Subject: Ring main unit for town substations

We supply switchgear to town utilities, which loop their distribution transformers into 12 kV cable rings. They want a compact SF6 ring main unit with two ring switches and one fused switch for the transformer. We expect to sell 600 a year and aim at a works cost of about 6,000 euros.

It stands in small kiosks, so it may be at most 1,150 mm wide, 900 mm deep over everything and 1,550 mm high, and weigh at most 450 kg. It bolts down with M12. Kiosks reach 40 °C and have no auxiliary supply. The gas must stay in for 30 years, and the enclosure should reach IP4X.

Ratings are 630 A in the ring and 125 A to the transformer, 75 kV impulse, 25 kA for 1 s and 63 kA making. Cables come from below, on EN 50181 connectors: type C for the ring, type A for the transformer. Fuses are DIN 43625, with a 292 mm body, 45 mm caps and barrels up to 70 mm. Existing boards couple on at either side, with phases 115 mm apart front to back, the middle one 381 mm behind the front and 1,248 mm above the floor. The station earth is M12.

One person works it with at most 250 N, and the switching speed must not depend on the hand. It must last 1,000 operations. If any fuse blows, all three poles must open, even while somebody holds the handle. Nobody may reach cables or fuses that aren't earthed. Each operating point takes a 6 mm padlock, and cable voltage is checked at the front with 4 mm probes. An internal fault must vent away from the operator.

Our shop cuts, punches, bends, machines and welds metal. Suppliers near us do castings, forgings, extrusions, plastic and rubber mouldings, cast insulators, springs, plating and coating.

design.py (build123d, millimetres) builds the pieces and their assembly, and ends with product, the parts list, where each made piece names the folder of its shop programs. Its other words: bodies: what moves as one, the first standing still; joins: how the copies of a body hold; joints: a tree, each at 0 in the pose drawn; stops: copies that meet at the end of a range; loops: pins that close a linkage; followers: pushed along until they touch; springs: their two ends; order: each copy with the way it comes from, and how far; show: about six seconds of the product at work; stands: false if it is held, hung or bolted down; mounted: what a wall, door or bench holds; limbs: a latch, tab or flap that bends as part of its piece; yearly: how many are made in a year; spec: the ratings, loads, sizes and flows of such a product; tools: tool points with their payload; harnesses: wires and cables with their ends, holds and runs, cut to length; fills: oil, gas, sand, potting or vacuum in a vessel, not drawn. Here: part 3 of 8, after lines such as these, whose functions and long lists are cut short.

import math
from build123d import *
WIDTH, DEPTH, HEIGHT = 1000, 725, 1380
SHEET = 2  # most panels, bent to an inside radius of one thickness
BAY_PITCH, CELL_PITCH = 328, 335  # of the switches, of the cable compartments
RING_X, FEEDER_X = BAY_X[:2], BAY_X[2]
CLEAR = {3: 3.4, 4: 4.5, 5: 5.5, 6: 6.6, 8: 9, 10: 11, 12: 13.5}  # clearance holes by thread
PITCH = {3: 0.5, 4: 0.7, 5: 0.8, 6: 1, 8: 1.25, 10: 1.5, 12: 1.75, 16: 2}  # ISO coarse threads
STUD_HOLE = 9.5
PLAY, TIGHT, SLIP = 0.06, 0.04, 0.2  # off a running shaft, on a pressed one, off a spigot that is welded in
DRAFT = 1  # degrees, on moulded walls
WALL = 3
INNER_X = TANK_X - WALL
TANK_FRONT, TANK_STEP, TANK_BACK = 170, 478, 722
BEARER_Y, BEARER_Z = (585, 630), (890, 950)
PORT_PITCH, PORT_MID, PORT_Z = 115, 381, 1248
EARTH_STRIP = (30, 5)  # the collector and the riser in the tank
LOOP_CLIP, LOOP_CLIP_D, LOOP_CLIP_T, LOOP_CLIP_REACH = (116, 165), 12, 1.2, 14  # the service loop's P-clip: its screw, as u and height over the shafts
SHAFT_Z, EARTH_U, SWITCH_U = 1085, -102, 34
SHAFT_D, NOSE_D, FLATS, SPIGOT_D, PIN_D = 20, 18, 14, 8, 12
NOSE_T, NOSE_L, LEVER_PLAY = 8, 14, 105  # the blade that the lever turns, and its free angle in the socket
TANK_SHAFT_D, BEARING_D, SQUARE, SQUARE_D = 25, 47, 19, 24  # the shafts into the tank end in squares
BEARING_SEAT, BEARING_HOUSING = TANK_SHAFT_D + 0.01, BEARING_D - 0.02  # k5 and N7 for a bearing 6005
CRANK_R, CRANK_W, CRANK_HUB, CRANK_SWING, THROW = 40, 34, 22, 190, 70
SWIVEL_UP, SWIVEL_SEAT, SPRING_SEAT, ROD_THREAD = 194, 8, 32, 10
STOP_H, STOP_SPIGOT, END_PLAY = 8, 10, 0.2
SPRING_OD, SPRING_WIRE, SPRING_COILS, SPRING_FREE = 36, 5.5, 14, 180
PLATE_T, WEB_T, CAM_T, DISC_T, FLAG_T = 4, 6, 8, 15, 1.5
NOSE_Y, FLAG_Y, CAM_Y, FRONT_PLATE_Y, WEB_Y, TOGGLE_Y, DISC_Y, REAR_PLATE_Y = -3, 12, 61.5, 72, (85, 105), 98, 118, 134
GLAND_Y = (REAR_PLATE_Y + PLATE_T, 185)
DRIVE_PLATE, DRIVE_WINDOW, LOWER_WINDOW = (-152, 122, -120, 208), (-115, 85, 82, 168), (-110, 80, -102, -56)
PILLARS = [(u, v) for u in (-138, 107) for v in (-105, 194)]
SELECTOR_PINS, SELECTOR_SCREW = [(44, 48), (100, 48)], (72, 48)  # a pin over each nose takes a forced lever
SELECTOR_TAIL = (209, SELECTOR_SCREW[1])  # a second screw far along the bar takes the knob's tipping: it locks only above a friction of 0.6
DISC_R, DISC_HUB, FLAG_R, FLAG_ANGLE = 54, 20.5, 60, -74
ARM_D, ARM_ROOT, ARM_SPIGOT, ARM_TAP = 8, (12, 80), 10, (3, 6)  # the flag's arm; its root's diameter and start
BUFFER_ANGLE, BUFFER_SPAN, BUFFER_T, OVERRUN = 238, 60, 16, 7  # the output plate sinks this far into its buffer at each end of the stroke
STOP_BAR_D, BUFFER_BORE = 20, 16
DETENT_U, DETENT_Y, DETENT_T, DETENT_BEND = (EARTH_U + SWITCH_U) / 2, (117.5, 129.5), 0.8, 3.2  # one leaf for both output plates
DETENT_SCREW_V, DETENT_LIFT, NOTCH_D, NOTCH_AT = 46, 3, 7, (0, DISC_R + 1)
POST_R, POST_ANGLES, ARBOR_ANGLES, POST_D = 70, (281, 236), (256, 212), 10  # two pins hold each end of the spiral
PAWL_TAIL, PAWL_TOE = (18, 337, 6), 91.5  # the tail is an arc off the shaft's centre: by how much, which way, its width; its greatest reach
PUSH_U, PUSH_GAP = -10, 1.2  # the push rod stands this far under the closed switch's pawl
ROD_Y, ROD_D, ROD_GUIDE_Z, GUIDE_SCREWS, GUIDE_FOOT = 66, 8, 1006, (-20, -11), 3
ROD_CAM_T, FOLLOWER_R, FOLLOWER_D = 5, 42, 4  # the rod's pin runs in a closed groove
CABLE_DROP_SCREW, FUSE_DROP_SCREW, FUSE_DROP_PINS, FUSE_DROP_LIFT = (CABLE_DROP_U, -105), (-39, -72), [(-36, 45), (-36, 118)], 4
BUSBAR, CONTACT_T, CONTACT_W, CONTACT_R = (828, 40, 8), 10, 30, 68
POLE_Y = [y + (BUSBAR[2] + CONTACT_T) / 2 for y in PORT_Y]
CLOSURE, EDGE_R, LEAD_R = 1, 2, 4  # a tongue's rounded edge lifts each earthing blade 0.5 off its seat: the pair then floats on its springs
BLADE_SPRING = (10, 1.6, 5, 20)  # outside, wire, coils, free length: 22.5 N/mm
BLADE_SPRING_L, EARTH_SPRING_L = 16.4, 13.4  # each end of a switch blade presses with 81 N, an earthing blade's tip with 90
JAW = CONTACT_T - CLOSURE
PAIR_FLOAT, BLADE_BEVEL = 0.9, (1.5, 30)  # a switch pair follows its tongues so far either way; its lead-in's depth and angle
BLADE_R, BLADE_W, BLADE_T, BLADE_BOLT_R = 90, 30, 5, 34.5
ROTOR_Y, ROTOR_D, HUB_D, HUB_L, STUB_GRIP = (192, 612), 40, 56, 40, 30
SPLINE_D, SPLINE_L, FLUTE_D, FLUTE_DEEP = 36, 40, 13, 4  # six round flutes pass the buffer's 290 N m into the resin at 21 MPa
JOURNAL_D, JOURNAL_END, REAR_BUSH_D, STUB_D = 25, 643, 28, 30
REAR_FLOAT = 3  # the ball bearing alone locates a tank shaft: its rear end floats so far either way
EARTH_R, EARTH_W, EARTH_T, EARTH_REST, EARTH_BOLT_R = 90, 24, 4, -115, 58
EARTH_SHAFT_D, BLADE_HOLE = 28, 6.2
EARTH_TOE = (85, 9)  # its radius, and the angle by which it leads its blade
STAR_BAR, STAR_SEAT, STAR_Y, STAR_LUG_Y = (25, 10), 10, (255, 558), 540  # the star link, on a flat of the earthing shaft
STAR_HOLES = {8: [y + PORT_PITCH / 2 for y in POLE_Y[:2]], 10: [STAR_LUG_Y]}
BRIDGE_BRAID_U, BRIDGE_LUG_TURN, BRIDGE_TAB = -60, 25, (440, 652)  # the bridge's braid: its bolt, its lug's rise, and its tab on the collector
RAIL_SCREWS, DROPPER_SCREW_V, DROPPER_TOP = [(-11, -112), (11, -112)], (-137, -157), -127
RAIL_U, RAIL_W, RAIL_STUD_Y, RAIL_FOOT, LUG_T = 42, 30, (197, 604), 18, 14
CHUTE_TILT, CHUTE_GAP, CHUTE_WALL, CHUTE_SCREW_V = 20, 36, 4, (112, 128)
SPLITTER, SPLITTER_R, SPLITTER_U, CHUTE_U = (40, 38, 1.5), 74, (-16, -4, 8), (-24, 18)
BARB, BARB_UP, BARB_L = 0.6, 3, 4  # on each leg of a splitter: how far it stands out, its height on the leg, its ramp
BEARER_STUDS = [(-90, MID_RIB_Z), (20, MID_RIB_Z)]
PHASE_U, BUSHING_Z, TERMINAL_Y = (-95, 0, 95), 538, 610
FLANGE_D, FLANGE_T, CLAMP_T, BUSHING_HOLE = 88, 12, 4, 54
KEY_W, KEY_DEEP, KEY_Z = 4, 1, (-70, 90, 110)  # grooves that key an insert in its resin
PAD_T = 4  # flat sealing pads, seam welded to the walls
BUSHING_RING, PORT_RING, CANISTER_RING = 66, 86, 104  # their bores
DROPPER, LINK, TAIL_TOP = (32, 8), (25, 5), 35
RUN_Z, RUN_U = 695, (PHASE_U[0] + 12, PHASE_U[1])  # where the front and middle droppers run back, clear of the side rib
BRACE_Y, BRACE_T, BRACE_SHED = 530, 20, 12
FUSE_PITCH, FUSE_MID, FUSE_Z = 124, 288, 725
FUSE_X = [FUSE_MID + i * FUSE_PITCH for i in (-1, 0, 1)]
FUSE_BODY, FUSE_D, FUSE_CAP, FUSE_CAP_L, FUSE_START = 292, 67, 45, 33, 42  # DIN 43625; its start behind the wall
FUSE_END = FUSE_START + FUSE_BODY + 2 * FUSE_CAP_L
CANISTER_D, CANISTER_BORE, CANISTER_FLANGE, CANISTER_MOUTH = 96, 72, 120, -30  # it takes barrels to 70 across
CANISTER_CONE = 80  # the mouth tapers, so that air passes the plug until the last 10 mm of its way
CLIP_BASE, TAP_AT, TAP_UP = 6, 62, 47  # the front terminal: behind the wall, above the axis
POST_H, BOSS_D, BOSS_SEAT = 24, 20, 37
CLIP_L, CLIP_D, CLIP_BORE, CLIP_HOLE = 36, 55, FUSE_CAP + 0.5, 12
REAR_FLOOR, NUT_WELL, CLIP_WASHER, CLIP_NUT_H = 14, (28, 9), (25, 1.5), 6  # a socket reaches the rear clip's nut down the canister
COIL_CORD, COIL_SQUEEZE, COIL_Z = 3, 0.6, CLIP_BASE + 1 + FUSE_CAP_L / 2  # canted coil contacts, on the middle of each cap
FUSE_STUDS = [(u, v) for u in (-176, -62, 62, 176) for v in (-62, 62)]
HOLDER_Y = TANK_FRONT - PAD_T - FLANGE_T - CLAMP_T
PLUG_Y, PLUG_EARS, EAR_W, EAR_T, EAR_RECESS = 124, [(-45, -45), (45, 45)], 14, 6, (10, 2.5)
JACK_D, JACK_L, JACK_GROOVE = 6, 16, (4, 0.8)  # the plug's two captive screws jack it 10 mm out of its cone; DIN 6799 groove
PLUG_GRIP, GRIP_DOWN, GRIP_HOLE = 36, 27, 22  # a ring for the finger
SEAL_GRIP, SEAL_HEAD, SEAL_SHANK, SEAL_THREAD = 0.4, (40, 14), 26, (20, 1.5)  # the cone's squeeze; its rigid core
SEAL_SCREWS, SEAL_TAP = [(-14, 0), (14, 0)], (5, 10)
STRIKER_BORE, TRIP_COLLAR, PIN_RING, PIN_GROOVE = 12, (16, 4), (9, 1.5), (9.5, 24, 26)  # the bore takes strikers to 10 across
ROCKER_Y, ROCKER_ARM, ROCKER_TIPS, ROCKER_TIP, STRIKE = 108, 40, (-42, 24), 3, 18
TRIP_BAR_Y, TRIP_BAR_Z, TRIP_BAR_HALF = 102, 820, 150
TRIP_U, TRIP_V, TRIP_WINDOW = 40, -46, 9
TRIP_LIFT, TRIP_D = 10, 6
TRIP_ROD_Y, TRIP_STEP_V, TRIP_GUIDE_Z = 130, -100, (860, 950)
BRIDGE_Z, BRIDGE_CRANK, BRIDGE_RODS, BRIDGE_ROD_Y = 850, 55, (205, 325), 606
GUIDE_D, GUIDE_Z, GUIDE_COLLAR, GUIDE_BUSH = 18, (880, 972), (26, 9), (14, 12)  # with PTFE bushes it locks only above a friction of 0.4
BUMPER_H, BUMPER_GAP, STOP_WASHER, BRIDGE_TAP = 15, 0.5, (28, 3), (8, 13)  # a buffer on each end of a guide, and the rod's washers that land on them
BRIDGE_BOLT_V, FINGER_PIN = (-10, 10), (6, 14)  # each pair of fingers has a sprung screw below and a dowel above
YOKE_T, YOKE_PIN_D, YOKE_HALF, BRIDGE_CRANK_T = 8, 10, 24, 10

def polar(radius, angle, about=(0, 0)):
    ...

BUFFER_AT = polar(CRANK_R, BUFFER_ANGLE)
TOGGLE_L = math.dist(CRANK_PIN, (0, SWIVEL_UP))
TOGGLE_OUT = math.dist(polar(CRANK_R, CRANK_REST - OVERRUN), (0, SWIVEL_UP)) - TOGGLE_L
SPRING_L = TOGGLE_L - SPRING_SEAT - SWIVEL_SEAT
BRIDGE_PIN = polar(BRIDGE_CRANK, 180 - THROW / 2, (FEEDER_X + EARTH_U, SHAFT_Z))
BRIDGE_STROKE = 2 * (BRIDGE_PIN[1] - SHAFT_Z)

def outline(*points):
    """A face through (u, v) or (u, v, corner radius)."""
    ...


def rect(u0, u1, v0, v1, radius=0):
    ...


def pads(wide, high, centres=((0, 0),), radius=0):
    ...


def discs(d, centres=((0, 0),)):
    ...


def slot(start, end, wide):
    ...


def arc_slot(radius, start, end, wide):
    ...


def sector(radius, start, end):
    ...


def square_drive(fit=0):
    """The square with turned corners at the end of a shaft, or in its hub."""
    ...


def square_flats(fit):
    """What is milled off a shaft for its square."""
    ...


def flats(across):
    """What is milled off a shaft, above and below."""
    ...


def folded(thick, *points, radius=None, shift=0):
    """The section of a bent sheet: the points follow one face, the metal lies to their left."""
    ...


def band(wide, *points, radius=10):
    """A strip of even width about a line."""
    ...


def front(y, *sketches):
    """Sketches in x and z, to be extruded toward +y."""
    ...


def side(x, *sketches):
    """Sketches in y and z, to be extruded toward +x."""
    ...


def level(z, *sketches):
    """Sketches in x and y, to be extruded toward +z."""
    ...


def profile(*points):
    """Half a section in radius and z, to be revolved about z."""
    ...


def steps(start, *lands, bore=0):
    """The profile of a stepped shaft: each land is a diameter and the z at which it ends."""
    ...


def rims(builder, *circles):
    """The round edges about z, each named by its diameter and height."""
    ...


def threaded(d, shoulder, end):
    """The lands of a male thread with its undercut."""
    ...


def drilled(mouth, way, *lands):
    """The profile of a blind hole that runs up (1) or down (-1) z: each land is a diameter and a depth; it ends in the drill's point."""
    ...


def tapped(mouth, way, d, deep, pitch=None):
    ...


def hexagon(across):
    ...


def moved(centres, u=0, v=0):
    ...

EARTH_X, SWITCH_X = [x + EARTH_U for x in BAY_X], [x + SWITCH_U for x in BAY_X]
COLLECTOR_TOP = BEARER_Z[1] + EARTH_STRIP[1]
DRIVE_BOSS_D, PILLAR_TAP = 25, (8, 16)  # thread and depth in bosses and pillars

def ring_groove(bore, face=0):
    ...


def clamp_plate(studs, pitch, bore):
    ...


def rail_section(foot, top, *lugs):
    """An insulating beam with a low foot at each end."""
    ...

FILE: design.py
def make_contact_rail():
    foot, top = BEARER_Z[1] - SHAFT_Z, -98
    with BuildPart() as rail:
        extrude(side(RAIL_U - RAIL_W / 2, rail_section(foot, top)), RAIL_W)
        for y in POLE_Y:
            extrude(front(y - CONTACT_T / 2, rect(-24, RAIL_U, DROPPER_TOP + 1, top, 6)), -LUG_T)
            extrude(front(y - CONTACT_T / 2, discs(CLEAR[8], RAIL_SCREWS)), -LUG_T, mode=Mode.SUBTRACT)
        extrude(level(foot, discs(STUD_HOLE, [(RAIL_U, y) for y in RAIL_STUD_Y])), RAIL_FOOT, mode=Mode.SUBTRACT)
        extrude(level(foot, pads(RAIL_W, 50, [(RAIL_U, RAIL_STUD_Y[1])])), EARTH_STRIP[1], mode=Mode.SUBTRACT)  # the rear foot stands on the earth collector
    return rail.part


def blade_blank():
    reach = BLADE_R - BLADE_W / 2
    with BuildPart() as blank:
        extrude(level(0, slot((-reach, 0), (reach, 0), BLADE_W)), BLADE_T)
        extrude(level(0, discs(BLADE_HOLE, [(-BLADE_BOLT_R, 0), (BLADE_BOLT_R, 0)])), BLADE_T, mode=Mode.SUBTRACT)
    return blank.part


def make_switch_blade():  # its greased upper face rides up on the tongues by a bevel
    blank, half, (deep, slope) = blade_blank(), BLADE_W / 2, BLADE_BEVEL
    flat = half - deep / math.tan(math.radians(slope))
    with BuildPart() as blade:
        add(blank)
        extrude(side(0, [outline((hand * flat, BLADE_T), (hand * half, BLADE_T), (hand * half, BLADE_T - deep)) for hand in (-1, 1)]), BLADE_R, both=True,
                mode=Mode.SUBTRACT)
    return blade.part


def make_blade_spring():
    return coil(*BLADE_SPRING[:2], BLADE_SPRING_L)


def make_earthing_spring():  # the same spring, set shorter
    return coil(*BLADE_SPRING[:2], EARTH_SPRING_L)


STUB_FLATS, STUB_NECK, STUB_TURN = 22, 20, EARTH_REST + THROW - 90


def stub_grip(start):
    """The grooved hexagon by which the rear stub is cast into the rotor."""
    groove = start + (STUB_GRIP - KEY_W) / 2
    with BuildPart() as grip:
        extrude(level(start, hexagon(STUB_FLATS)), STUB_GRIP)
        revolve(steps(groove, (ROTOR_D, groove + KEY_W), bore=STUB_NECK), mode=Mode.SUBTRACT)
    return grip.part


def stub_spline(turn=0):
    """The fluted head by which the front stub drives the rotor; its flanks have no sharp corner."""
    start, root = ROTOR_Y[0], SPLINE_D - 2 * FLUTE_DEEP
    groove = start + (SPLINE_L - KEY_W) / 2
    with BuildPart() as head:
        with BuildSketch(Plane.XY.offset(start)) as flutes:
            Circle(SPLINE_D / 2)
            with PolarLocations((root + FLUTE_D) / 2, 6):
                Circle(FLUTE_D / 2, mode=Mode.SUBTRACT)
            fillet(flutes.vertices().filter_by(lambda corner: math.hypot(corner.X, corner.Y) > SPLINE_D / 2 - 0.01), EDGE_R)
        extrude(Rot(0, 0, turn) * flutes.sketch, SPLINE_L)
        revolve(steps(groove, (ROTOR_D, groove + KEY_W), bore=root - 2 * KEY_DEEP), mode=Mode.SUBTRACT)
    return head.part


def make_rotor():  # z is the unit's y; the blades lie along x
    (start, end), core, hub = ROTOR_Y, ROTOR_D / 2, HUB_D / 2
    web, shut, pocket = 2 * BLADE_BOLT_R - BLADE_HOLE - 0.2, CONTACT_T - 2 * PAIR_FLOAT, BLADE_T + 2 * PAIR_FLOAT
    swells = sorted([(y, HUB_L / 2) for y in POLE_Y] + [(y + PORT_PITCH / 2 + k, 3) for y in POLE_Y for k in (-12, 12)])
    grips, head = [stub_spline(STUB_TURN), stub_grip(end - STUB_GRIP)], start + SPLINE_L + 6
    with BuildPart() as rotor:
        revolve(profile((0, start), (hub, start, 3), (hub, head, 5), (core, head + 8, 4),
                        *[p for y, half in swells for p in ((core, y - half - 3, 2), (hub, y - half, 2), (hub, y + half, 2), (core, y + half + 3, 2))],
                        (core, end, 3), (0, end)))
        revolve([steps(y - shut / 2, (web, y + shut / 2)) for y in POLE_Y])  # open blades rest on these webs, whose rims locate their screws
        extrude(side(0, pads(BLADE_W + 0.3, pocket, [(0, y + hand * (shut + pocket) / 2) for y in POLE_Y for hand in (-1, 1)])), hub, both=True,
                mode=Mode.SUBTRACT)
        add(grips, mode=Mode.SUBTRACT)
    return rotor.part


SPIGOT_HOLE = (SPIGOT_D, 14), (SPIGOT_D - 0.2, 16)  # reamed, for the operating shaft


def drive_end(*lands):
    """A shaft from the output plate through the gland, with z as the unit's y; ground 25 k5 for the bearing 6005 and the lip seals."""
    seat = DISC_Y + DISC_T
    with BuildPart() as shaft:
        revolve(steps(DISC_Y, (SQUARE_D - PLAY, seat), (BEARING_SEAT, GLAND_Y[1] + END_PLAY), *lands))
        chamfer(rims(shaft, (SQUARE_D - PLAY, DISC_Y)), 0.5)
        revolve(profile(((SQUARE_D - PLAY) / 2, seat), (BEARING_SEAT / 2, seat), (BEARING_SEAT / 2, seat + 2)), mode=Mode.SUBTRACT)  # lead-in for the seals
        revolve(drilled(DISC_Y, 1, *SPIGOT_HOLE), mode=Mode.SUBTRACT)
        extrude(level(DISC_Y, square_flats(-PLAY)), DISC_T, mode=Mode.SUBTRACT)
    return shaft.part


def make_rotor_front_stub():  # of tempered bar, for the blows on its square
    shaft, head = drive_end((SPLINE_D, ROTOR_Y[0])), stub_spline()
    with BuildPart() as stub:
        add([shaft, head])
    return stub.part


JOURNAL_Y = BEARER_Y[1] - 1.5 - REAR_FLOAT


def make_rotor_rear_stub():
    grip = stub_grip(ROTOR_Y[1] - STUB_GRIP)
    with BuildPart() as stub:
        revolve(steps(ROTOR_Y[1], (STUB_D, JOURNAL_Y), (JOURNAL_D - PLAY, JOURNAL_END)))
        chamfer(rims(stub, (JOURNAL_D - PLAY, JOURNAL_END)), 1)
        add(grip)
    return stub.part


def make_earthing_shaft():  # the star link lies toward x; its rear end takes the feeder's bridge crank
    tail = (SQUARE_D + TIGHT, JOURNAL_END + BRIDGE_CRANK_T)
    blank = drive_end((EARTH_SHAFT_D, JOURNAL_Y), (JOURNAL_D - PLAY, JOURNAL_END), tail)
    with BuildPart() as shaft:
        add(blank)
        chamfer(rims(shaft, tail), 0.5)
        extrude(level(JOURNAL_END, square_flats(TIGHT)), BRIDGE_CRANK_T, mode=Mode.SUBTRACT)
        extrude(side(STAR_SEAT, rect(-EARTH_SHAFT_D, EARTH_SHAFT_D, STAR_Y[0] - 1, STAR_Y[1] + 1)), EARTH_SHAFT_D, mode=Mode.SUBTRACT)
        extrude(side(STAR_SEAT, *[discs(d, [(0, y) for y in ys]) for d, ys in STAR_HOLES.items()]), -EARTH_SHAFT_D, mode=Mode.SUBTRACT)  # tapped
    return shaft.part


FORK_ROOT = STAR_SEAT + 3


def forked_arm(reach, wide, play, thick):
    """An arm that stands astride the star link, drawn about the earthing shaft."""
    root, floor, jaw, half = FORK_ROOT, STAR_SEAT + STAR_BAR[1] + play, STAR_BAR[0] / 2 + play, wide / 2
    edge = [(floor, jaw), (root, jaw), (root, jaw + 9, 2), (floor + 8, jaw + 9, 6), (floor + 22, half, 10), (reach + half, half, half)]
    with BuildPart() as arm:
        extrude(level(0, outline(*edge, *[(u, -v, *radius) for u, v, *radius in edge[::-1]])), thick)
        extrude(level(0, discs(BLADE_HOLE, [(EARTH_BOLT_R, 0)])), thick, mode=Mode.SUBTRACT)
    return arm.part


def make_earthing_lug():  # brazed on the star link; the blades' roots press on its cheeks
    return forked_arm(EARTH_BOLT_R, EARTH_W, 0.05, JAW)


def make_star_link():  # z is the unit's y; one bar joins all three poles: 250 mm2 for 25 kA, 1 s
    (wide, thick), (start, end) = STAR_BAR, STAR_Y
    with BuildPart() as link:
        extrude(level(start, pads(thick, wide, [(STAR_SEAT + thick / 2, 0)], 1)), end - start)
        extrude(side(STAR_SEAT, *[discs(CLEAR[d], [(0, y) for y in ys]) for d, ys in STAR_HOLES.items()]), thick, mode=Mode.SUBTRACT)
    return link.part


def make_earthing_blade():  # its toe stays on the tongue while the shaft rebounds from the buffer
    arm, toe = forked_arm(EARTH_R, EARTH_W, 0.2, EARTH_T), polar(*EARTH_TOE)
    with BuildPart() as blade:
        add(arm)
        extrude(level(0, [slot((u, 0), toe, EARTH_W) for u in (EARTH_BOLT_R, EARTH_R)]), EARTH_T)
        extrude(level(0, discs(BLADE_HOLE, [(EARTH_BOLT_R, 0)])), EARTH_T, mode=Mode.SUBTRACT)
    return blade.part


def make_bearing_plate():
    foot = BEARER_Z[0] + 8 - SHAFT_Z
    with BuildPart() as plate:
        extrude(front(0, rect(EARTH_U - 24, SWITCH_U + 24, foot, 24, 12)), PLATE_T)
        extrude(front(0, discs(REAR_BUSH_D, [(EARTH_U, 0), (SWITCH_U, 0)]), discs(STUD_HOLE, moved(BEARER_STUDS, v=-SHAFT_Z)),
                      rect(EARTH_U + 12, SWITCH_U - 12, foot + 45, -26, 15)), PLATE_T, mode=Mode.SUBTRACT)
    return plate.part


CHUTE_ROOF = SPLITTER_R + SPLITTER[1]


def chute_core():
    """The room between the cheeks, with the splitters' grooves and two vents."""
    (wide, high, thick), half, centres = SPLITTER, CHUTE_GAP / 2, [(u, 0) for u in SPLITTER_U]
    with BuildPart() as core:
        extrude(side(CHUTE_U[0] - 4, outline((half + 0.8, CONTACT_R), (half, CHUTE_ROOF), (-half, CHUTE_ROOF), (-half - 0.8, CONTACT_R))),
                CHUTE_U[1] - CHUTE_U[0] + 8)
        extrude(level(SPLITTER_R, pads(thick, wide, centres)), high)
        for mouth, seat in zip(level(CONTACT_R, pads(thick + 1, wide + 1, centres)), level(SPLITTER_R, pads(thick, wide, centres))):
            loft([mouth, seat])
        extrude(level(CHUTE_ROOF, pads(6, 20, [((a + b) / 2, 0) for a, b in zip(SPLITTER_U, SPLITTER_U[1:])], 1)), CHUTE_WALL + 1, taper=2 * DRAFT)
    return core.part


def make_arc_chute():  # z runs out from the switch shaft just beside the middle splitter
    seat, cheek, top, core = CONTACT_T / 2, CHUTE_GAP / 2 + CHUTE_WALL + 1, CHUTE_ROOF + CHUTE_WALL, chute_core()
    body = front(seat, rect(*CHUTE_U, CONTACT_R, top, 2))
    windows = pads(BARB_L, BARB_L + 0.6, [(u, SPLITTER_R + BARB_UP + BARB_L / 2) for u in SPLITTER_U], 1)  # for the splitters' barbs
    with BuildPart() as chute:
        extrude(body, cheek - seat, taper=DRAFT)
        extrude(body, -cheek - seat, taper=DRAFT)
        extrude(front(seat, outline((14, CHUTE_ROOF), (24, CHUTE_ROOF), (28, top - 18, 4), (44, top - 20, 4), (54, top + 10, 4), (36, top + 12, 4),
                                    (14, top - 1))), CHUTE_WALL, taper=DRAFT)  # foot
        add(core, mode=Mode.SUBTRACT)
        for hand in (-1, 1):
            extrude(front(hand * cheek, windows), -hand * (cheek - SPLITTER[0] / 2), taper=DRAFT, mode=Mode.SUBTRACT)
        extrude(front(seat + CHUTE_WALL, discs(CLEAR[5] + 0.1, [polar(v, 90 - CHUTE_TILT) for v in CHUTE_SCREW_V])), -CHUTE_WALL, taper=DRAFT,
                mode=Mode.SUBTRACT)
    return chute.part


def make_splitter_plate():  # its legs stand either side of the blades' way, and draw the arc up into the notch
    wide, high, thick = SPLITTER
    half, gap, throat = (wide + TIGHT) / 2, CONTACT_T / 2 + BLADE_T + 2.5, BLADE_R + 2 - SPLITTER_R
    edge = [(half, BARB_UP), (half + BARB, BARB_UP), (half + BARB, BARB_UP + 1), (half, BARB_UP + BARB_L), (half, high, 1)]
    with BuildPart() as plate:
        extrude(side(-thick / 2, outline((-half, 0, 1), (-gap, 0, 2), (-gap, throat, 3), (0, throat + 12, 2), (gap, throat, 3), (gap, 0, 2), (half, 0, 1),
                                         *edge, *[(-u, *rest) for u, *rest in edge[::-1]])), thick)
    return plate.part

def dropper(phase, run_z, *route):
    """The bar from a ring switch's lower contact back along run_z and down to its bushing; the route is its middle as seen from the front."""
    (wide, thick), top, start = DROPPER, SHAFT_Z + DROPPER_TOP, POLE_Y[phase] + CONTACT_T / 2
    end = (PHASE_U[phase], BUSHING_Z - wide / 2)
    with BuildPart() as bar:
        extrude(side(0, folded(thick, (start, top), (start, run_z), (TERMINAL_Y, run_z), (TERMINAL_Y, end[1]))), BAY_PITCH / 2, both=True)
        extrude(front(0, band(wide, (SWITCH_U, top), *route, end)), DEPTH, mode=Mode.INTERSECT)
        ends = bar.edges().filter_by(Axis.Y).group_by(Axis.Z)
        fillet(ends[0] + ends[-1], 8)
        extrude(front(start, discs(CLEAR[8], [(SWITCH_U, SHAFT_Z + v) for v in DROPPER_SCREW_V])), thick, mode=Mode.SUBTRACT)
        extrude(front(TERMINAL_Y, discs(CLEAR[8], [(end[0], BUSHING_Z)])), thick, mode=Mode.SUBTRACT)
        if run_z == RUN_Z:
            extrude(level(RUN_Z, discs(8, [(RUN_U[phase], BRACE_Y)])), thick, mode=Mode.SUBTRACT)  # M8 for the brace
    return bar.part


def make_front_dropper():
    return dropper(0, RUN_Z, (SWITCH_U, 900), (RUN_U[0], 750), (RUN_U[0], 610), (PHASE_U[0], 570))


def make_middle_dropper():
    return dropper(1, RUN_Z, (SWITCH_U, 900), (RUN_U[1], 800))


def make_rear_dropper():
    return dropper(2, 825, (SWITCH_U, 800), (PHASE_U[2], 670))


def make_dropper_brace():  # ties the two long droppers at the centre of the 2.3 kN that part them at 63 kA; a shed lengthens the creepage
    left, right = RUN_U
    with BuildPart() as brace:
        extrude(level(0, rect(left - DROPPER[0] / 2, right + DROPPER[0] / 2, -RAIL_W / 2, RAIL_W / 2, 8)), BRACE_T)
        extrude(side((left + right) / 2, pads(RAIL_W + 2 * BRACE_SHED, BRACE_T + 2 * BRACE_SHED, [(0, BRACE_T / 2)], BRACE_SHED)), 4, both=True)
        extrude(level(0, discs(CLEAR[8], [(u, 0) for u in RUN_U])), BRACE_T, mode=Mode.SUBTRACT)
    return brace.part


LINK_Z = FUSE_Z + TAP_UP + POST_H


def fuse_link(phase):
    """The bar from the feeder switch's lower contact forward to a canister's post; x is the unit's."""
    (wide, thick), top, start = LINK, SHAFT_Z + DROPPER_TOP, POLE_Y[phase] + CONTACT_T / 2
    x, post, tap = SWITCH_X[2], FUSE_X[phase], TANK_FRONT + TAP_AT
    with BuildPart() as bar:
        extrude(side(0, folded(thick, (tap - 11, LINK_Z), (start + thick, LINK_Z), (start + thick, top))), INNER_X)
        extrude(front(0, band(wide, (x, top), (x, 902), (post, 836), (post, LINK_Z))), DEPTH, mode=Mode.INTERSECT)
        fillet(bar.edges().filter_by(Axis.Y).group_by(Axis.Z)[-1] + bar.edges().filter_by(Axis.Z).group_by(Axis.Y)[0], 8)
        extrude(front(start, discs(CLEAR[8], [(x, SHAFT_Z + v) for v in DROPPER_SCREW_V])), thick, mode=Mode.SUBTRACT)
        extrude(level(LINK_Z, discs(CLEAR[8], [(post, tap)])), thick, mode=Mode.SUBTRACT)
    return bar.part


def make_front_feeder_bar():
    return fuse_link(0)


def make_middle_feeder_bar():
    return fuse_link(1)


def make_rear_feeder_bar():
    return fuse_link(2)


def fuse_tail(phase):
    """The bar from a canister's rear terminal to its bushing; its upper end is the earthing bridge's tongue."""
    (wide, thick), x, drop = LINK, FEEDER_X + PHASE_U[phase] - FUSE_X[phase], BUSHING_Z - FUSE_Z
    with BuildPart() as bar:
        extrude(front(0, band(wide, (0, TAIL_TOP), (0, drop + 30 + 1.5 * abs(x)), (x, drop + 30), (x, drop - 13))), thick)
        ends = bar.edges().filter_by(Axis.Y).group_by(Axis.Z)
        fillet(ends[0] + ends[-1], 8)
        fillet(bar.faces().filter_by(Axis.Y).edges(), EDGE_R)
        extrude(front(0, discs(CLEAR[8], [(0, 0), (x, drop)])), thick, mode=Mode.SUBTRACT)
    return bar.part


def make_left_tail_bar():
    return fuse_tail(0)


def make_middle_tail_bar():
    return fuse_tail(1)


def make_right_tail_bar():
    return fuse_tail(2)


# Earthing bridge behind the fuses
BRIDGE_BAR = (2 * FUSE_PITCH + 24, 40, LINK[1] - CLOSURE)
BRIDGE_FRONT = TERMINAL_Y + CLOSURE / 2
BRIDGE_BACK = BRIDGE_FRONT + BRIDGE_BAR[2]
BRIDGE_HOLES = {BLADE_HOLE: [(x - FUSE_MID, BRIDGE_BOLT_V[0]) for x in FUSE_X] + [(BRIDGE_PIN[0] - FUSE_MID, v) for v in BRIDGE_BOLT_V],
                FINGER_PIN[0]: [(x - FUSE_MID, BRIDGE_BOLT_V[1]) for x in FUSE_X],
                CLEAR[5]: [(x - FUSE_MID, v) for x in BRIDGE_RODS for v in BRIDGE_BOLT_V], CLEAR[10]: [(BRIDGE_BRAID_U, 0)]}


def make_bridge_bar():
    length, high, thick = BRIDGE_BAR
    with BuildPart() as bar:
        extrude(front(0, pads(length, high, radius=6)), thick)
        extrude(front(0, *[discs(d, centres) for d, centres in BRIDGE_HOLES.items()]), thick, mode=Mode.SUBTRACT)
    return bar.part


def make_bridge_finger():
    with BuildPart() as finger:
        extrude(front(0, rect(-10, 10, -42, 20, 6)), EARTH_T)
        extrude(front(0, discs(BLADE_HOLE, [(0, v) for v in BRIDGE_BOLT_V])), EARTH_T, mode=Mode.SUBTRACT)
    return finger.part


BUMPER_Z = (BEARER_Z[0] - END_PLAY - 1.2 - BUMPER_H, COLLECTOR_TOP + GUIDE_COLLAR[1])  # under the guide's circlip, and on its collar
BRIDGE_ROD_TOP = round(BUMPER_Z[1] + BUMPER_H + BUMPER_GAP + BRIDGE_STROKE - BRIDGE_Z, 1)


def make_bridge_rod():
    flat, foot = BRIDGE_FRONT - BRIDGE_ROD_Y, -BRIDGE_BAR[1] / 2
    with BuildPart() as rod:
        revolve(steps(foot, (PIN_D - PLAY, BRIDGE_ROD_TOP)))
        fillet(rims(rod, (PIN_D - PLAY, foot)), EDGE_R)
        chamfer(rims(rod, (PIN_D - PLAY, BRIDGE_ROD_TOP)), 0.3)
        revolve(tapped(BRIDGE_ROD_TOP, -1, *BRIDGE_TAP), mode=Mode.SUBTRACT)
        extrude(front(flat, pads(PIN_D, BRIDGE_BAR[1])), PIN_D, mode=Mode.SUBTRACT)
        extrude(front(flat, discs(5, [(0, v) for v in BRIDGE_BOLT_V])), -PIN_D, mode=Mode.SUBTRACT)  # M5
    return rod.part


def make_bridge_collar():  # welded on its rod from below, just over the flat
    d, thick = STOP_WASHER
    with BuildPart() as collar:
        revolve(steps(0, (d, thick), bore=PIN_D + SLIP))
    return collar.part


def make_bridge_buffer():  # 95 Shore A; stops the bridge along its rods, so that the blow stays out of the yoke
    with BuildPart() as buffer:
        revolve(steps(0, (GUIDE_COLLAR[0], BUMPER_H), bore=GUIDE_D - 0.5))
    return buffer.part


def make_bridge_guide():  # it floats in the bearer between its collar and a circlip, and so lines up with its rod
    (foot, top), (collar, high), under = GUIDE_Z, GUIDE_COLLAR, BEARER_Z[0] - END_PLAY
    with BuildPart() as guide:
        revolve(steps(foot, (GUIDE_D, under - 1.3), (GUIDE_D - 1, under), (GUIDE_D, COLLECTOR_TOP), (collar, COLLECTOR_TOP + high), (GUIDE_D, top),
                      bore=GUIDE_BUSH[0]))
    return guide.part


YOKE_Y, TRACK_SCREWS = JOURNAL_END + BRIDGE_CRANK_T + 1, [(-14, 15), (14, 15)]
YOKE_HEAD = ((EARTH_X[2] - BRIDGE_CRANK - BRIDGE_PIN[0]) / 2, BRIDGE_PIN[1] - BRIDGE_Z)


POST_TAP = (6, 14)


def make_bridge_post():
    (d, deep), length = POST_TAP, YOKE_Y - BRIDGE_BACK
    with BuildPart() as post:
        revolve(steps(0, (PIN_D, length), bore=d - PITCH[d]))
        revolve([steps(0, (d, deep)), steps(length - deep, (d, length))], mode=Mode.SUBTRACT)
    return post.part


def make_bridge_crank():
    pin = polar(BRIDGE_CRANK, 180 - THROW / 2)
    with BuildPart() as crank:
        extrude(front(0, discs(SQUARE_D + 2 * BRIDGE_CRANK_T), slot((0, 0), pin, 28)), BRIDGE_CRANK_T)
        extrude(front(0, output_square(), discs(8, [pin])), BRIDGE_CRANK_T, mode=Mode.SUBTRACT)  # M8
    return crank.part


def make_bridge_yoke():  # the crank's pin runs in its cross slot
    (u, top), foot, pin = YOKE_HEAD, BRIDGE_BOLT_V[0] - 10, YOKE_PIN_D / 2
    left, right = u - YOKE_HALF, u + YOKE_HALF
    with BuildPart() as yoke:
        extrude(front(0, outline((-10, foot, 10), (10, foot, 10), (10, top - 32, 6), (right, top - 16, 6), (right, top + 25, 6), (left, top + 25, 6),
                                 (left, top - 16, 6), (-10, top - 32, 6))), YOKE_T)
        extrude(front(0, rect(left + 9, right - 9, top - pin - 0.3, top + pin + 1, pin), discs(CLEAR[6], [(0, v) for v in BRIDGE_BOLT_V])), YOKE_T,
                mode=Mode.SUBTRACT)
        extrude(front(0, discs(5, moved(TRACK_SCREWS, u, top))), YOKE_T, mode=Mode.SUBTRACT)  # M5
    return yoke.part


def make_yoke_track():  # the bridge hangs on the crank's pin by its lower edge
    with BuildPart() as track:
        extrude(front(0, rect(-YOKE_HALF, YOKE_HALF, YOKE_PIN_D / 2, 25, 3)), WEB_T)
        extrude(front(0, discs(CLEAR[5], TRACK_SCREWS)), WEB_T, mode=Mode.SUBTRACT)
    return track.part


# Fuse gear: z runs into the tank from the front wall, y points down
FUSE_TERMINAL = TERMINAL_Y - TANK_FRONT
CLIP_FRONT, CLIP_REAR = FUSE_START - 2 - CLIP_BASE, FUSE_END + REAR_FLOOR
CONTACT_RING_D, CONTACT_RING_Z = CANISTER_BORE + 10, (CLIP_FRONT - 3, TAP_AT + 13)


def canister_ring_profile():
    return steps(CONTACT_RING_Z[0], (CONTACT_RING_D, CONTACT_RING_Z[1]), bore=CANISTER_BORE)


def make_canister_ring():  # the front contact, cast in; the clip's contact spring bears in its bore
    with BuildPart() as ring:
        revolve(canister_ring_profile())
        extrude(front(-BOSS_SEAT, discs(BOSS_D, [(0, TAP_AT)])), -BOSS_D, mode=Mode.SUBTRACT)
    return ring.part


def make_canister_boss():  # brazed on the ring and tapped M8 through; it stays inside the canister's round
    with BuildPart() as boss:
        revolve(steps(BOSS_SEAT, (BOSS_D - PLAY, TAP_UP), bore=8))
    return boss.part


def make_canister_post():
    with BuildPart() as post:
        revolve(steps(0, (BOSS_D - 1, POST_H), bore=CLEAR[8]))
    return post.part


TERMINAL_TIP = FUSE_END + 0.5
TERMINAL_LANDS, TERMINAL_TAP = ((32, CLIP_REAR + 6), (24, CLIP_REAR + 6 + KEY_W), (26, FUSE_TERMINAL)), (8, 15)


def make_canister_terminal():  # M12 x 1 for the rear clip's nut; the collar is knurled
    with BuildPart() as terminal:
        revolve(steps(CLIP_REAR, *TERMINAL_LANDS))
        revolve(steps(CLIP_REAR, *threaded(CLIP_HOLE, CLIP_REAR, TERMINAL_TIP)))
        chamfer(rims(terminal, (CLIP_HOLE, TERMINAL_TIP)), 0.5)
        fillet(rims(terminal, TERMINAL_LANDS[-1]), 1)
        revolve(tapped(FUSE_TERMINAL, -1, *TERMINAL_TAP), mode=Mode.SUBTRACT)
    return terminal.part


def make_fuse_canister():
    outer, inner, back, end = CANISTER_D / 2, CANISTER_BORE / 2, -PAD_T - FLANGE_T, FUSE_TERMINAL - 8
    with BuildPart() as canister:
        revolve(profile((CANISTER_CONE / 2, CANISTER_MOUTH), (outer, CANISTER_MOUTH), (outer, back), (CANISTER_FLANGE / 2, back),
                        (CANISTER_FLANGE / 2, -PAD_T), (outer, -PAD_T), (outer, TAP_AT + 22, 10), (outer - 5, TAP_AT + 40, 10), (outer - 5.5, end, 14),
                        (0, end), (0, CLIP_REAR), (inner - 0.5, CLIP_REAR, 4), (inner, CONTACT_RING_Z[1]), (inner, CONTACT_RING_Z[0])))
        revolve([ring_groove(CANISTER_RING, -PAD_T), canister_ring_profile(), steps(CLIP_REAR, *TERMINAL_LANDS)], mode=Mode.SUBTRACT)
        extrude(front(-BOSS_SEAT, discs(BOSS_D - PLAY, [(0, TAP_AT)])), -BOSS_D, mode=Mode.SUBTRACT)
    return canister.part


CLIP_RIM, RIM_GROOVE, CLIP_GROOVE = CANISTER_BORE - 0.4, CANISTER_BORE - 2 * (COIL_CORD - COIL_SQUEEZE), FUSE_CAP + 2 * (COIL_CORD - COIL_SQUEEZE)
COIL_SEAT = [COIL_Z + hand * (COIL_CORD / 2 + 0.1) for hand in (-1, 1)]


def fuse_clip(foot, hole, *base):
    """A cup for a DIN 43625 cap, 45 across; a canted coil spring in its groove presses on the cap all round."""
    with BuildPart() as clip:
        revolve(steps(foot, *base, (CLIP_D, CLIP_L), bore=hole))
        revolve(profile((0, CLIP_BASE), (CLIP_BORE / 2, CLIP_BASE), (CLIP_BORE / 2, CLIP_L - 5), (CLIP_BORE / 2 + 3, CLIP_L), (0, CLIP_L)), mode=Mode.SUBTRACT)
        revolve(steps(COIL_SEAT[0], (CLIP_GROOVE, COIL_SEAT[1])), mode=Mode.SUBTRACT)
    return clip.part


def make_front_fuse_clip():  # screwed on the seal's core with thread lock
    land = (CLIP_BASE - COIL_CORD) / 2 - 0.1
    return fuse_clip(0, SEAL_THREAD[0], (CLIP_RIM, land), (RIM_GROOVE, CLIP_BASE - land), (CLIP_RIM, CLIP_BASE))


def make_rear_fuse_clip():  # a nut and a disc spring in its floor press it on the terminal
    cup = fuse_clip(CLIP_BASE - REAR_FLOOR, CLIP_HOLE + 0.5)
    with BuildPart() as clip:
        add(cup)
        extrude(level(CLIP_BASE, discs(NUT_WELL[0])), -NUT_WELL[1], mode=Mode.SUBTRACT)
    return clip.part


def make_holding_plate():
    blank = clamp_plate(FUSE_STUDS, FUSE_PITCH, CANISTER_D + 0.6)
    with BuildPart() as plate:
        add(blank)
        extrude(level(0, pads(24, 50, [(hand * (TRIP_BAR_HALF + 4), TRIP_BAR_Z - FUSE_Z - 10) for hand in (-1, 1)], 4)),
                CLAMP_T)  # seats of the trip bar's lugs
        extrude(level(0, *[discs(6, moved(PLUG_EARS, x - FUSE_MID)) for x in FUSE_X]), CLAMP_T, mode=Mode.SUBTRACT)  # M6
    return plate.part


PLUG_FACE, PLUG_WALL = PLUG_Y - TANK_FRONT, 4
PLUG_SEAT, PLUG_PIVOT = HOLDER_Y - TANK_FRONT, ROCKER_Y - TANK_FRONT
PLUG_FLOOR, SEAL_TIP = PLUG_FACE + PLUG_WALL, FUSE_START - 1
COLLAR_WELL = (TRIP_COLLAR[0] + 1, STRIKE + TRIP_COLLAR[1])


def make_seal_core():  # ties the front clip to the plug, and guides the trip pin; the striker enters its mouth
    head, high = SEAL_HEAD
    with BuildPart() as core:
        revolve(steps(PLUG_FLOOR, (head, PLUG_FLOOR + high), (SEAL_SHANK, CLIP_FRONT), *threaded(SEAL_THREAD[0], CLIP_FRONT, SEAL_TIP), bore=STRIKER_BORE))
        extrude(level(PLUG_FLOOR, discs(COLLAR_WELL[0])), COLLAR_WELL[1], mode=Mode.SUBTRACT)
        for u, v in SEAL_SCREWS:
            revolve(Pos(u, v) * tapped(PLUG_FLOOR, 1, *SEAL_TAP), Axis((u, v, 0), (0, 0, 1)), mode=Mode.SUBTRACT)
    return core.part


def make_fuse_seal():  # bonded to its core in the mould; the plug's screws press its cone into the canister's
    with BuildPart() as seal:
        revolve(steps(PLUG_FLOOR, (CANISTER_D, CANISTER_MOUTH), (CLIP_RIM, CLIP_FRONT), bore=SEAL_SHANK))
        revolve(profile((CLIP_RIM / 2, CANISTER_MOUTH), (CANISTER_CONE / 2 + SEAL_GRIP, CANISTER_MOUTH), (CANISTER_BORE / 2 + SEAL_GRIP, CONTACT_RING_Z[0]),
                        (CLIP_RIM / 2, CLIP_FRONT)))
        extrude(level(PLUG_FLOOR, discs(SEAL_HEAD[0])), SEAL_HEAD[1], mode=Mode.SUBTRACT)
    return seal.part


def plug_hollow():
    """The room for the canister's mouth, and for a retaining washer under each ear."""
    inner, (d, deep) = CANISTER_D / 2 + 0.3, EAR_RECESS
    with BuildPart() as hollow:
        revolve(profile((0, PLUG_FLOOR), (inner, PLUG_FLOOR, 1), (inner + 0.5, PLUG_SEAT), (0, PLUG_SEAT)))
        extrude(level(PLUG_SEAT, [slot((u, -v), (1.2 * u, -1.2 * v), d) for u, v in PLUG_EARS]), -deep, taper=DRAFT)
    return hollow.part


def make_fuse_plug():
    outer, tip, ears, hollow = CANISTER_D / 2 + PLUG_WALL, PLUG_PIVOT - 6, [(u, -v) for u, v in PLUG_EARS], plug_hollow()
    with BuildPart() as plug:
        extrude(side(0, Pos(-ROCKER_ARM, 0) * outline((-6, PLUG_FACE), (-5, tip, 4), (5, tip, 4), (6, PLUG_FACE))), 6, both=True)
        extrude(front(0, *[outline((hand * 2.1, PLUG_FACE), (hand * 2.35, tip), (hand * 5.75, tip), (hand * 6, PLUG_FACE)) for hand in (-1, 1)]), -outer,
                mode=Mode.INTERSECT)  # the rocker's fork
        revolve(profile((0, PLUG_FACE), (outer - 0.5, PLUG_FACE, 4), (outer, PLUG_SEAT), (0, PLUG_SEAT)))
        extrude(level(PLUG_SEAT, slot(*ears, EAR_W)), -EAR_T, taper=DRAFT)
        extrude(level(PLUG_FACE, pads(PLUG_WALL + 0.5, PLUG_GRIP, [(0, GRIP_DOWN)], 1.5)), -PLUG_GRIP, taper=DRAFT)
        fork_roots = plug.faces().filter_by(Plane.XY).filter_by(lambda face: abs(face.center().Z - PLUG_FACE) < 0.01)[0].inner_wires()
        fillet(fork_roots.edges(), 1)
        add(hollow, mode=Mode.SUBTRACT)
        extrude(side(0, discs(4, [(-ROCKER_ARM, PLUG_PIVOT)]), discs(GRIP_HOLE, [(GRIP_DOWN, PLUG_FACE - PLUG_GRIP / 2)])), 6, both=True, mode=Mode.SUBTRACT)
        extrude(level(PLUG_FACE, discs(STRIKER_BORE + 0.5), discs(CLEAR[5], SEAL_SCREWS)), PLUG_WALL, mode=Mode.SUBTRACT)
        extrude(level(PLUG_SEAT, discs(CLEAR[JACK_D], ears)), -EAR_T, mode=Mode.SUBTRACT)
    return plug.part


JACK_CLIP = EAR_RECESS[1] - EAR_T - 0.1


def make_fuse_plug_screw():  # an M6 hexagon screw, grooved for the washer by which it draws the plug
    groove, wide = JACK_GROOVE
    with BuildPart() as screw:
        extrude(level(0, hexagon(HEX[JACK_D][0])), 8)
        revolve(steps(0, (JACK_D, JACK_CLIP), (groove, JACK_CLIP - wide), (JACK_D, -JACK_L)))
        chamfer(rims(screw, (JACK_D, -JACK_L)), 0.6)
    return screw.part


def make_trip_pin():  # takes the striker on its whole end, and carries the blow out through the seal
    d, collar, end, (groove, near, far) = STRIKER_BORE - SLIP, PLUG_FLOOR + STRIKE, SEAL_TIP - 2, PIN_GROOVE
    with BuildPart() as pin:
        revolve(steps(PLUG_PIVOT + ROCKER_TIP, (d, collar), (TRIP_COLLAR[0], collar + TRIP_COLLAR[1]), (d, near), (groove, far), (d, end)))
        revolve(profile((0, end), (1.45, end), (0, end - 2.5)), mode=Mode.SUBTRACT)  # centre hole
    return pin.part


def make_trip_rocker():
    tips = [(0, v) for v in ROCKER_TIPS]
    with BuildPart() as rocker:
        extrude(side(-2, discs(2 * ROCKER_TIP, tips), discs(10), slot(*moved(tips, -3), 6)), 4)
        extrude(side(-2, discs(4.2)), 4, mode=Mode.SUBTRACT)
    return rocker.part


TRIP_TABLE = 10  # the bar's ledge above its pivots


def make_trip_bar():  # any rocker swings its apron back, and its ledge lifts push rod and trip rod
    apron, half = ROCKER_Y + ROCKER_TIP - TRIP_BAR_Y, TRIP_BAR_HALF
    with BuildPart() as bar:
        extrude(side(-half + 6, folded(SHEET, (38, TRIP_TABLE), (apron, TRIP_TABLE), (apron, -42))), 2 * half - 12)
        extrude(level(-7, folded(SHEET, (half, -7), (half, apron + SHEET), (-half, apron + SHEET), (-half, -7))), 12)  # pivot ears
        extrude(side(0, discs(5.2)), half, both=True, mode=Mode.SUBTRACT)
    return bar.part


def make_trip_bar_lug():
    reach = HOLDER_Y - TRIP_BAR_Y
    with BuildPart() as lug:
        extrude(side(0, outline((-7, -7, 6), (reach, -10), (reach, 10), (-7, 7, 6))), CLAMP_T)
        extrude(side(0, discs(4)), CLAMP_T, mode=Mode.SUBTRACT)  # M4
    return lug.part


TRIP_FOOT = TRIP_BAR_Z + TRIP_TABLE - SHAFT_Z
TRIP_WAY = [(0, TRIP_ROD_Y, TRIP_FOOT), (0, TRIP_ROD_Y, TRIP_STEP_V), (0, 34, TRIP_STEP_V), (0, 34, TRIP_V - TRIP_LIFT), (0, 6, TRIP_V - TRIP_LIFT)]
TRIP_BEND, TRIP_CHAMFER = 9, 1.5


def make_trip_rod():  # a blown fuse lifts its red end into the fascia's window
    with BuildPart() as rod:
        with BuildLine() as way:
            FilletPolyline(*TRIP_WAY, radius=TRIP_BEND)
        sweep(level(TRIP_WAY[0][2], discs(TRIP_D, [(0, TRIP_ROD_Y)])), way.wire())
        chamfer(rod.faces().filter_by(GeomType.PLANE).edges(), TRIP_CHAMFER)
    return rod.part


def make_push_rod():  # z is measured from the switch shaft
    top = -round(math.sqrt(PAWL_TOE ** 2 - PUSH_U ** 2) + PUSH_GAP, 1)
    with BuildPart() as rod:
        revolve(steps(TRIP_FOOT, (TRIP_D, top)))
        fillet(rod.edges().filter_by(GeomType.CIRCLE), EDGE_R)
    return rod.part


def make_trip_rod_guide():
    (low, high), wall = TRIP_GUIDE_Z, TANK_FRONT - TRIP_ROD_Y
    with BuildPart() as guide:
        extrude(side(-10, folded(WALL, (-10, 0), (wall, 0), (wall, high - low), (-10, high - low))), 20)
        extrude(level(0, discs(TRIP_D + 0.3)), high - low, mode=Mode.SUBTRACT)
    return guide.part


# Drives: plates are drawn about their shaft, as for the earthing switch; the load switch has them turned over
DRIVE_SHAFTS = ((EARTH_U, 1), (SWITCH_U, -1))


def drive_plate(shaft_hole):
    pins = [(u + hand * a, v) for u, hand in DRIVE_SHAFTS for a, v in ((0, SWIVEL_UP), BUFFER_AT)]
    with BuildPart() as plate:
        extrude(front(0, rect(*DRIVE_PLATE, 10)), PLATE_T)
        extrude(front(0, discs(shaft_hole, [(u, 0) for u, _ in DRIVE_SHAFTS]), discs(PIN_D, pins), discs(CLEAR[8], PILLARS), rect(*DRIVE_WINDOW, 20)),
                PLATE_T, mode=Mode.SUBTRACT)
    return plate.part


def make_drive_front_plate():
    blank = drive_plate(23)
    taps = [SELECTOR_SCREW, SELECTOR_TAIL, CABLE_DROP_SCREW, FUSE_DROP_SCREW] + [(u, ROD_GUIDE_Z - SHAFT_Z) for u in GUIDE_SCREWS]
    start, end = FLAG_ANGLE - OVERRUN, FLAG_ANGLE + THROW + OVERRUN
    with BuildPart() as plate:
        add(blank)
        extrude(front(0, discs(STOP_SPIGOT, moved(SELECTOR_PINS + FUSE_DROP_PINS, EARTH_U))), PLATE_T, mode=Mode.SUBTRACT)
        extrude(front(0, discs(4, [*moved(taps, EARTH_U), LOOP_CLIP])), PLATE_T, mode=Mode.SUBTRACT)  # M4
        extrude(front(0, Pos(EARTH_U, 0) * arc_slot(FLAG_R, start, end, ARM_D + 2), Pos(SWITCH_U, 0) * arc_slot(FLAG_R, 180 - end, 180 - start, ARM_D + 2),
                      slot((SWITCH_U + TRIP_U, TRIP_STEP_V), (SWITCH_U + TRIP_U, TRIP_V - TRIP_LIFT), TRIP_D + 0.3)), PLATE_T, mode=Mode.SUBTRACT)
    return plate.part


def rear_plate(*windows):
    """It also holds the bearings in the glands."""
    blank = drive_plate(BEARING_D - 6)
    with BuildPart() as plate:
        add(blank)
        extrude(front(0, *windows), PLATE_T, mode=Mode.SUBTRACT)
        extrude(front(0, discs(6, [(DETENT_U, DETENT_SCREW_V)])), PLATE_T, mode=Mode.SUBTRACT)  # M6
    return plate.part


def make_drive_rear_plate():
    return rear_plate(rect(*LOWER_WINDOW, 15))


def make_feeder_rear_plate():  # the spiral's pins swing in its two slots
    (left, _, low, high), past = LOWER_WINDOW, OVERRUN + 3
    ways = [Pos(SWITCH_U, 0) * arc_slot(radius, last - THROW - past, first + past, POST_D + 2)
            for radius, (first, last) in ((POST_R, POST_ANGLES), (CRANK_R, ARBOR_ANGLES))]
    return rear_plate(rect(left, DETENT_U, low, high, 15), *ways)


PILLAR_L, PILLAR_FLATS = REAR_PLATE_Y - FRONT_PLATE_Y - PLATE_T, 14


def make_drive_pillar():  # M8 at both ends
    d, deep = PILLAR_TAP
    with BuildPart() as pillar:
        extrude(level(0, hexagon(PILLAR_FLATS)), PILLAR_L)
        revolve(steps(PILLAR_L, *threaded(d, PILLAR_L, PILLAR_L + deep)))
        chamfer(rims(pillar, (d, PILLAR_L + deep)), 1)
        revolve(tapped(0, 1, d, deep), mode=Mode.SUBTRACT)
    return pillar.part


def make_stop_pin():  # guides a slider in its slot, and ends its travel
    with BuildPart() as pin:
        revolve(steps(-PLATE_T, (STOP_SPIGOT - SLIP, 0), (PIN_D, STOP_H)))
        fillet(rims(pin, (STOP_SPIGOT - SLIP, -PLATE_T), (PIN_D, STOP_H)), 0.6)
    return pin.part


BUFFER_Y = REAR_PLATE_Y - BUFFER_T


def make_stop_bar():  # z is the unit's y; it carries the buffer's 10 kN into both plates
    spigot, end = PIN_D - PLAY, REAR_PLATE_Y + PLATE_T
    with BuildPart() as bar:
        revolve(steps(FRONT_PLATE_Y, (spigot, FRONT_PLATE_Y + PLATE_T), (STOP_BAR_D, BUFFER_Y), (BUFFER_BORE, REAR_PLATE_Y), (spigot, end)))
        chamfer(rims(bar, (spigot, FRONT_PLATE_Y), (BUFFER_BORE, REAR_PLATE_Y), (spigot, end)), 0.5)
    return bar.part


def buffer_wedge(inner, outer, start, end):
    return (sector(outer, start, end) - discs(2 * inner)[0]).face()


def make_buffer():  # 95 Shore A; takes the 30 J that are left at each end of the stroke
    with BuildPart() as buffer:
        extrude(level(0, buffer_wedge(DISC_HUB + 1, DISC_R + 1, -BUFFER_SPAN / 2, BUFFER_SPAN / 2)), BUFFER_T)
        fillet(buffer.edges().filter_by(Axis.Z), 2)
        extrude(level(0, discs(BUFFER_BORE - 0.5, [(CRANK_R, 0)])), BUFFER_T, mode=Mode.SUBTRACT)
    return buffer.part


CAM_SEAT, ROD_CAM_Y = CAM_Y + CAM_T, CAM_Y - ROD_CAM_T


def make_operating_shaft():  # z is the unit's y; its rear shoulder keeps the output plate on the square
    nose, journal, hub, spigot = (d - PLAY for d in (NOSE_D, SHAFT_D, CRANK_HUB, SPIGOT_D))
    back, end = DISC_Y - END_PLAY, DISC_Y + 12
    with BuildPart() as shaft:
        revolve(steps(NOSE_Y, (nose, CAM_SEAT), (journal, FRONT_PLATE_Y + 10 + END_PLAY), (25, WEB_Y[0]), (hub, back), (spigot, end)))
        chamfer(rims(shaft, (nose, NOSE_Y), (journal, CAM_SEAT), (hub, back), (spigot, end)), 0.5)
        revolve([steps(y - 1.3, (SHAFT_D, y), bore=17) for y in (ROD_CAM_Y, CAM_Y)], mode=Mode.SUBTRACT)  # DIN 471 grooves, for two cams or one
        extrude(level(NOSE_Y, flats(FLATS - PLAY)), CAM_SEAT - NOSE_Y, mode=Mode.SUBTRACT)
        extrude(level(NOSE_Y, flats(NOSE_T)), NOSE_L, mode=Mode.SUBTRACT)
    return shaft.part


def make_crank_web():
    with BuildPart() as web:
        extrude(level(0, slot((0, 0), (CRANK_R, 0), CRANK_W)), WEB_T)
        extrude(level(0, discs(CRANK_HUB), discs(PIN_D, [(CRANK_R, 0)])), WEB_T, mode=Mode.SUBTRACT)
    return web.part


CRANK_PIN_L = DISC_Y + DISC_T - 0.5 - WEB_Y[0]


def make_crank_pin():  # pressed through both webs; its free end drives the output plate
    with BuildPart() as pin:
        revolve(steps(0, (PIN_D + TIGHT, CRANK_PIN_L)))
        chamfer(pin.edges().filter_by(GeomType.CIRCLE), 0.5)
    return pin.part


EYE_W, EYE_BORE, EYE_END, EYE_NECK = WEB_Y[1] - WEB_Y[0] - WEB_T - 2 * END_PLAY, PIN_D + 0.1, -12, SPRING_SEAT - 6
ROD_SHOULDER, ROD_NUT = round(TOGGLE_L) + 13, TOGGLE_L + TOGGLE_OUT + SPRING_OD / 2


def make_spring_rod():  # its nut cages the spring: run down for fitting, then backed off to limit the overrun
    pilot, shank, end = SPRING_OD - 2 * SPRING_WIRE + 0.2, SWIVEL_UP - CRANK_R - SWIVEL_SEAT - 5, round(ROD_NUT) + 14
    with BuildPart() as rod:
        revolve(steps(EYE_END, (22, SPRING_SEAT - 4), (SPRING_OD - 1, SPRING_SEAT), (pilot, SPRING_SEAT + SPRING_WIRE), (22, shank),
                      (PIN_D - PLAY, ROD_SHOULDER), (ROD_THREAD, end)))  # the end coil grips the pilot, and the shank keeps the spring from buckling
        chamfer(rims(rod, (22, EYE_END), (pilot, SPRING_SEAT + SPRING_WIRE), (22, shank), (PIN_D - PLAY, ROD_SHOULDER), (ROD_THREAD, end)), 0.5)
        extrude(level(EYE_END, flats(EYE_W)), EYE_NECK - EYE_END, mode=Mode.SUBTRACT)
        extrude(front(0, discs(EYE_BORE)), EYE_W, both=True, mode=Mode.SUBTRACT)
    return rod.part


SWIVEL_BODY = FRONT_PLATE_Y + PLATE_T + END_PLAY - TOGGLE_Y, REAR_PLATE_Y - END_PLAY - TOGGLE_Y


def make_spring_swivel():  # rocks in both plates; z is the unit's y, the spring bears on the flat
    (near, far), trunnion, lead = SWIVEL_BODY, PIN_D - PLAY, 1.5
    reach = PLATE_T + END_PLAY + lead
    with BuildPart() as swivel:
        revolve(steps(near - reach, (trunnion, near), (SPRING_OD, far), (trunnion, far + reach)))
        chamfer(rims(swivel, (trunnion, near - reach), (trunnion, far + reach)), lead)
        extrude(level(near, flats(2 * SWIVEL_SEAT)[1]), far - near, mode=Mode.SUBTRACT)
        extrude(front(0, discs(PIN_D)), SPRING_OD, both=True, mode=Mode.SUBTRACT)
    return swivel.part


def coil(outer, wire, length):
    with BuildPart() as spring:
        revolve(steps(0, (outer, length), bore=outer - 2 * wire))
    return spring.part


def make_toggle_spring():
    return coil(SPRING_OD, SPRING_WIRE, SPRING_L)


def output_square():
    return Rot(0, 0, EARTH_REST) * square_drive()


def buffer_way(set_back=0):
    edge = BUFFER_ANGLE + BUFFER_SPAN / 2
    return buffer_wedge(DISC_HUB, FLAG_R, edge - BUFFER_SPAN - THROW, edge + set_back)
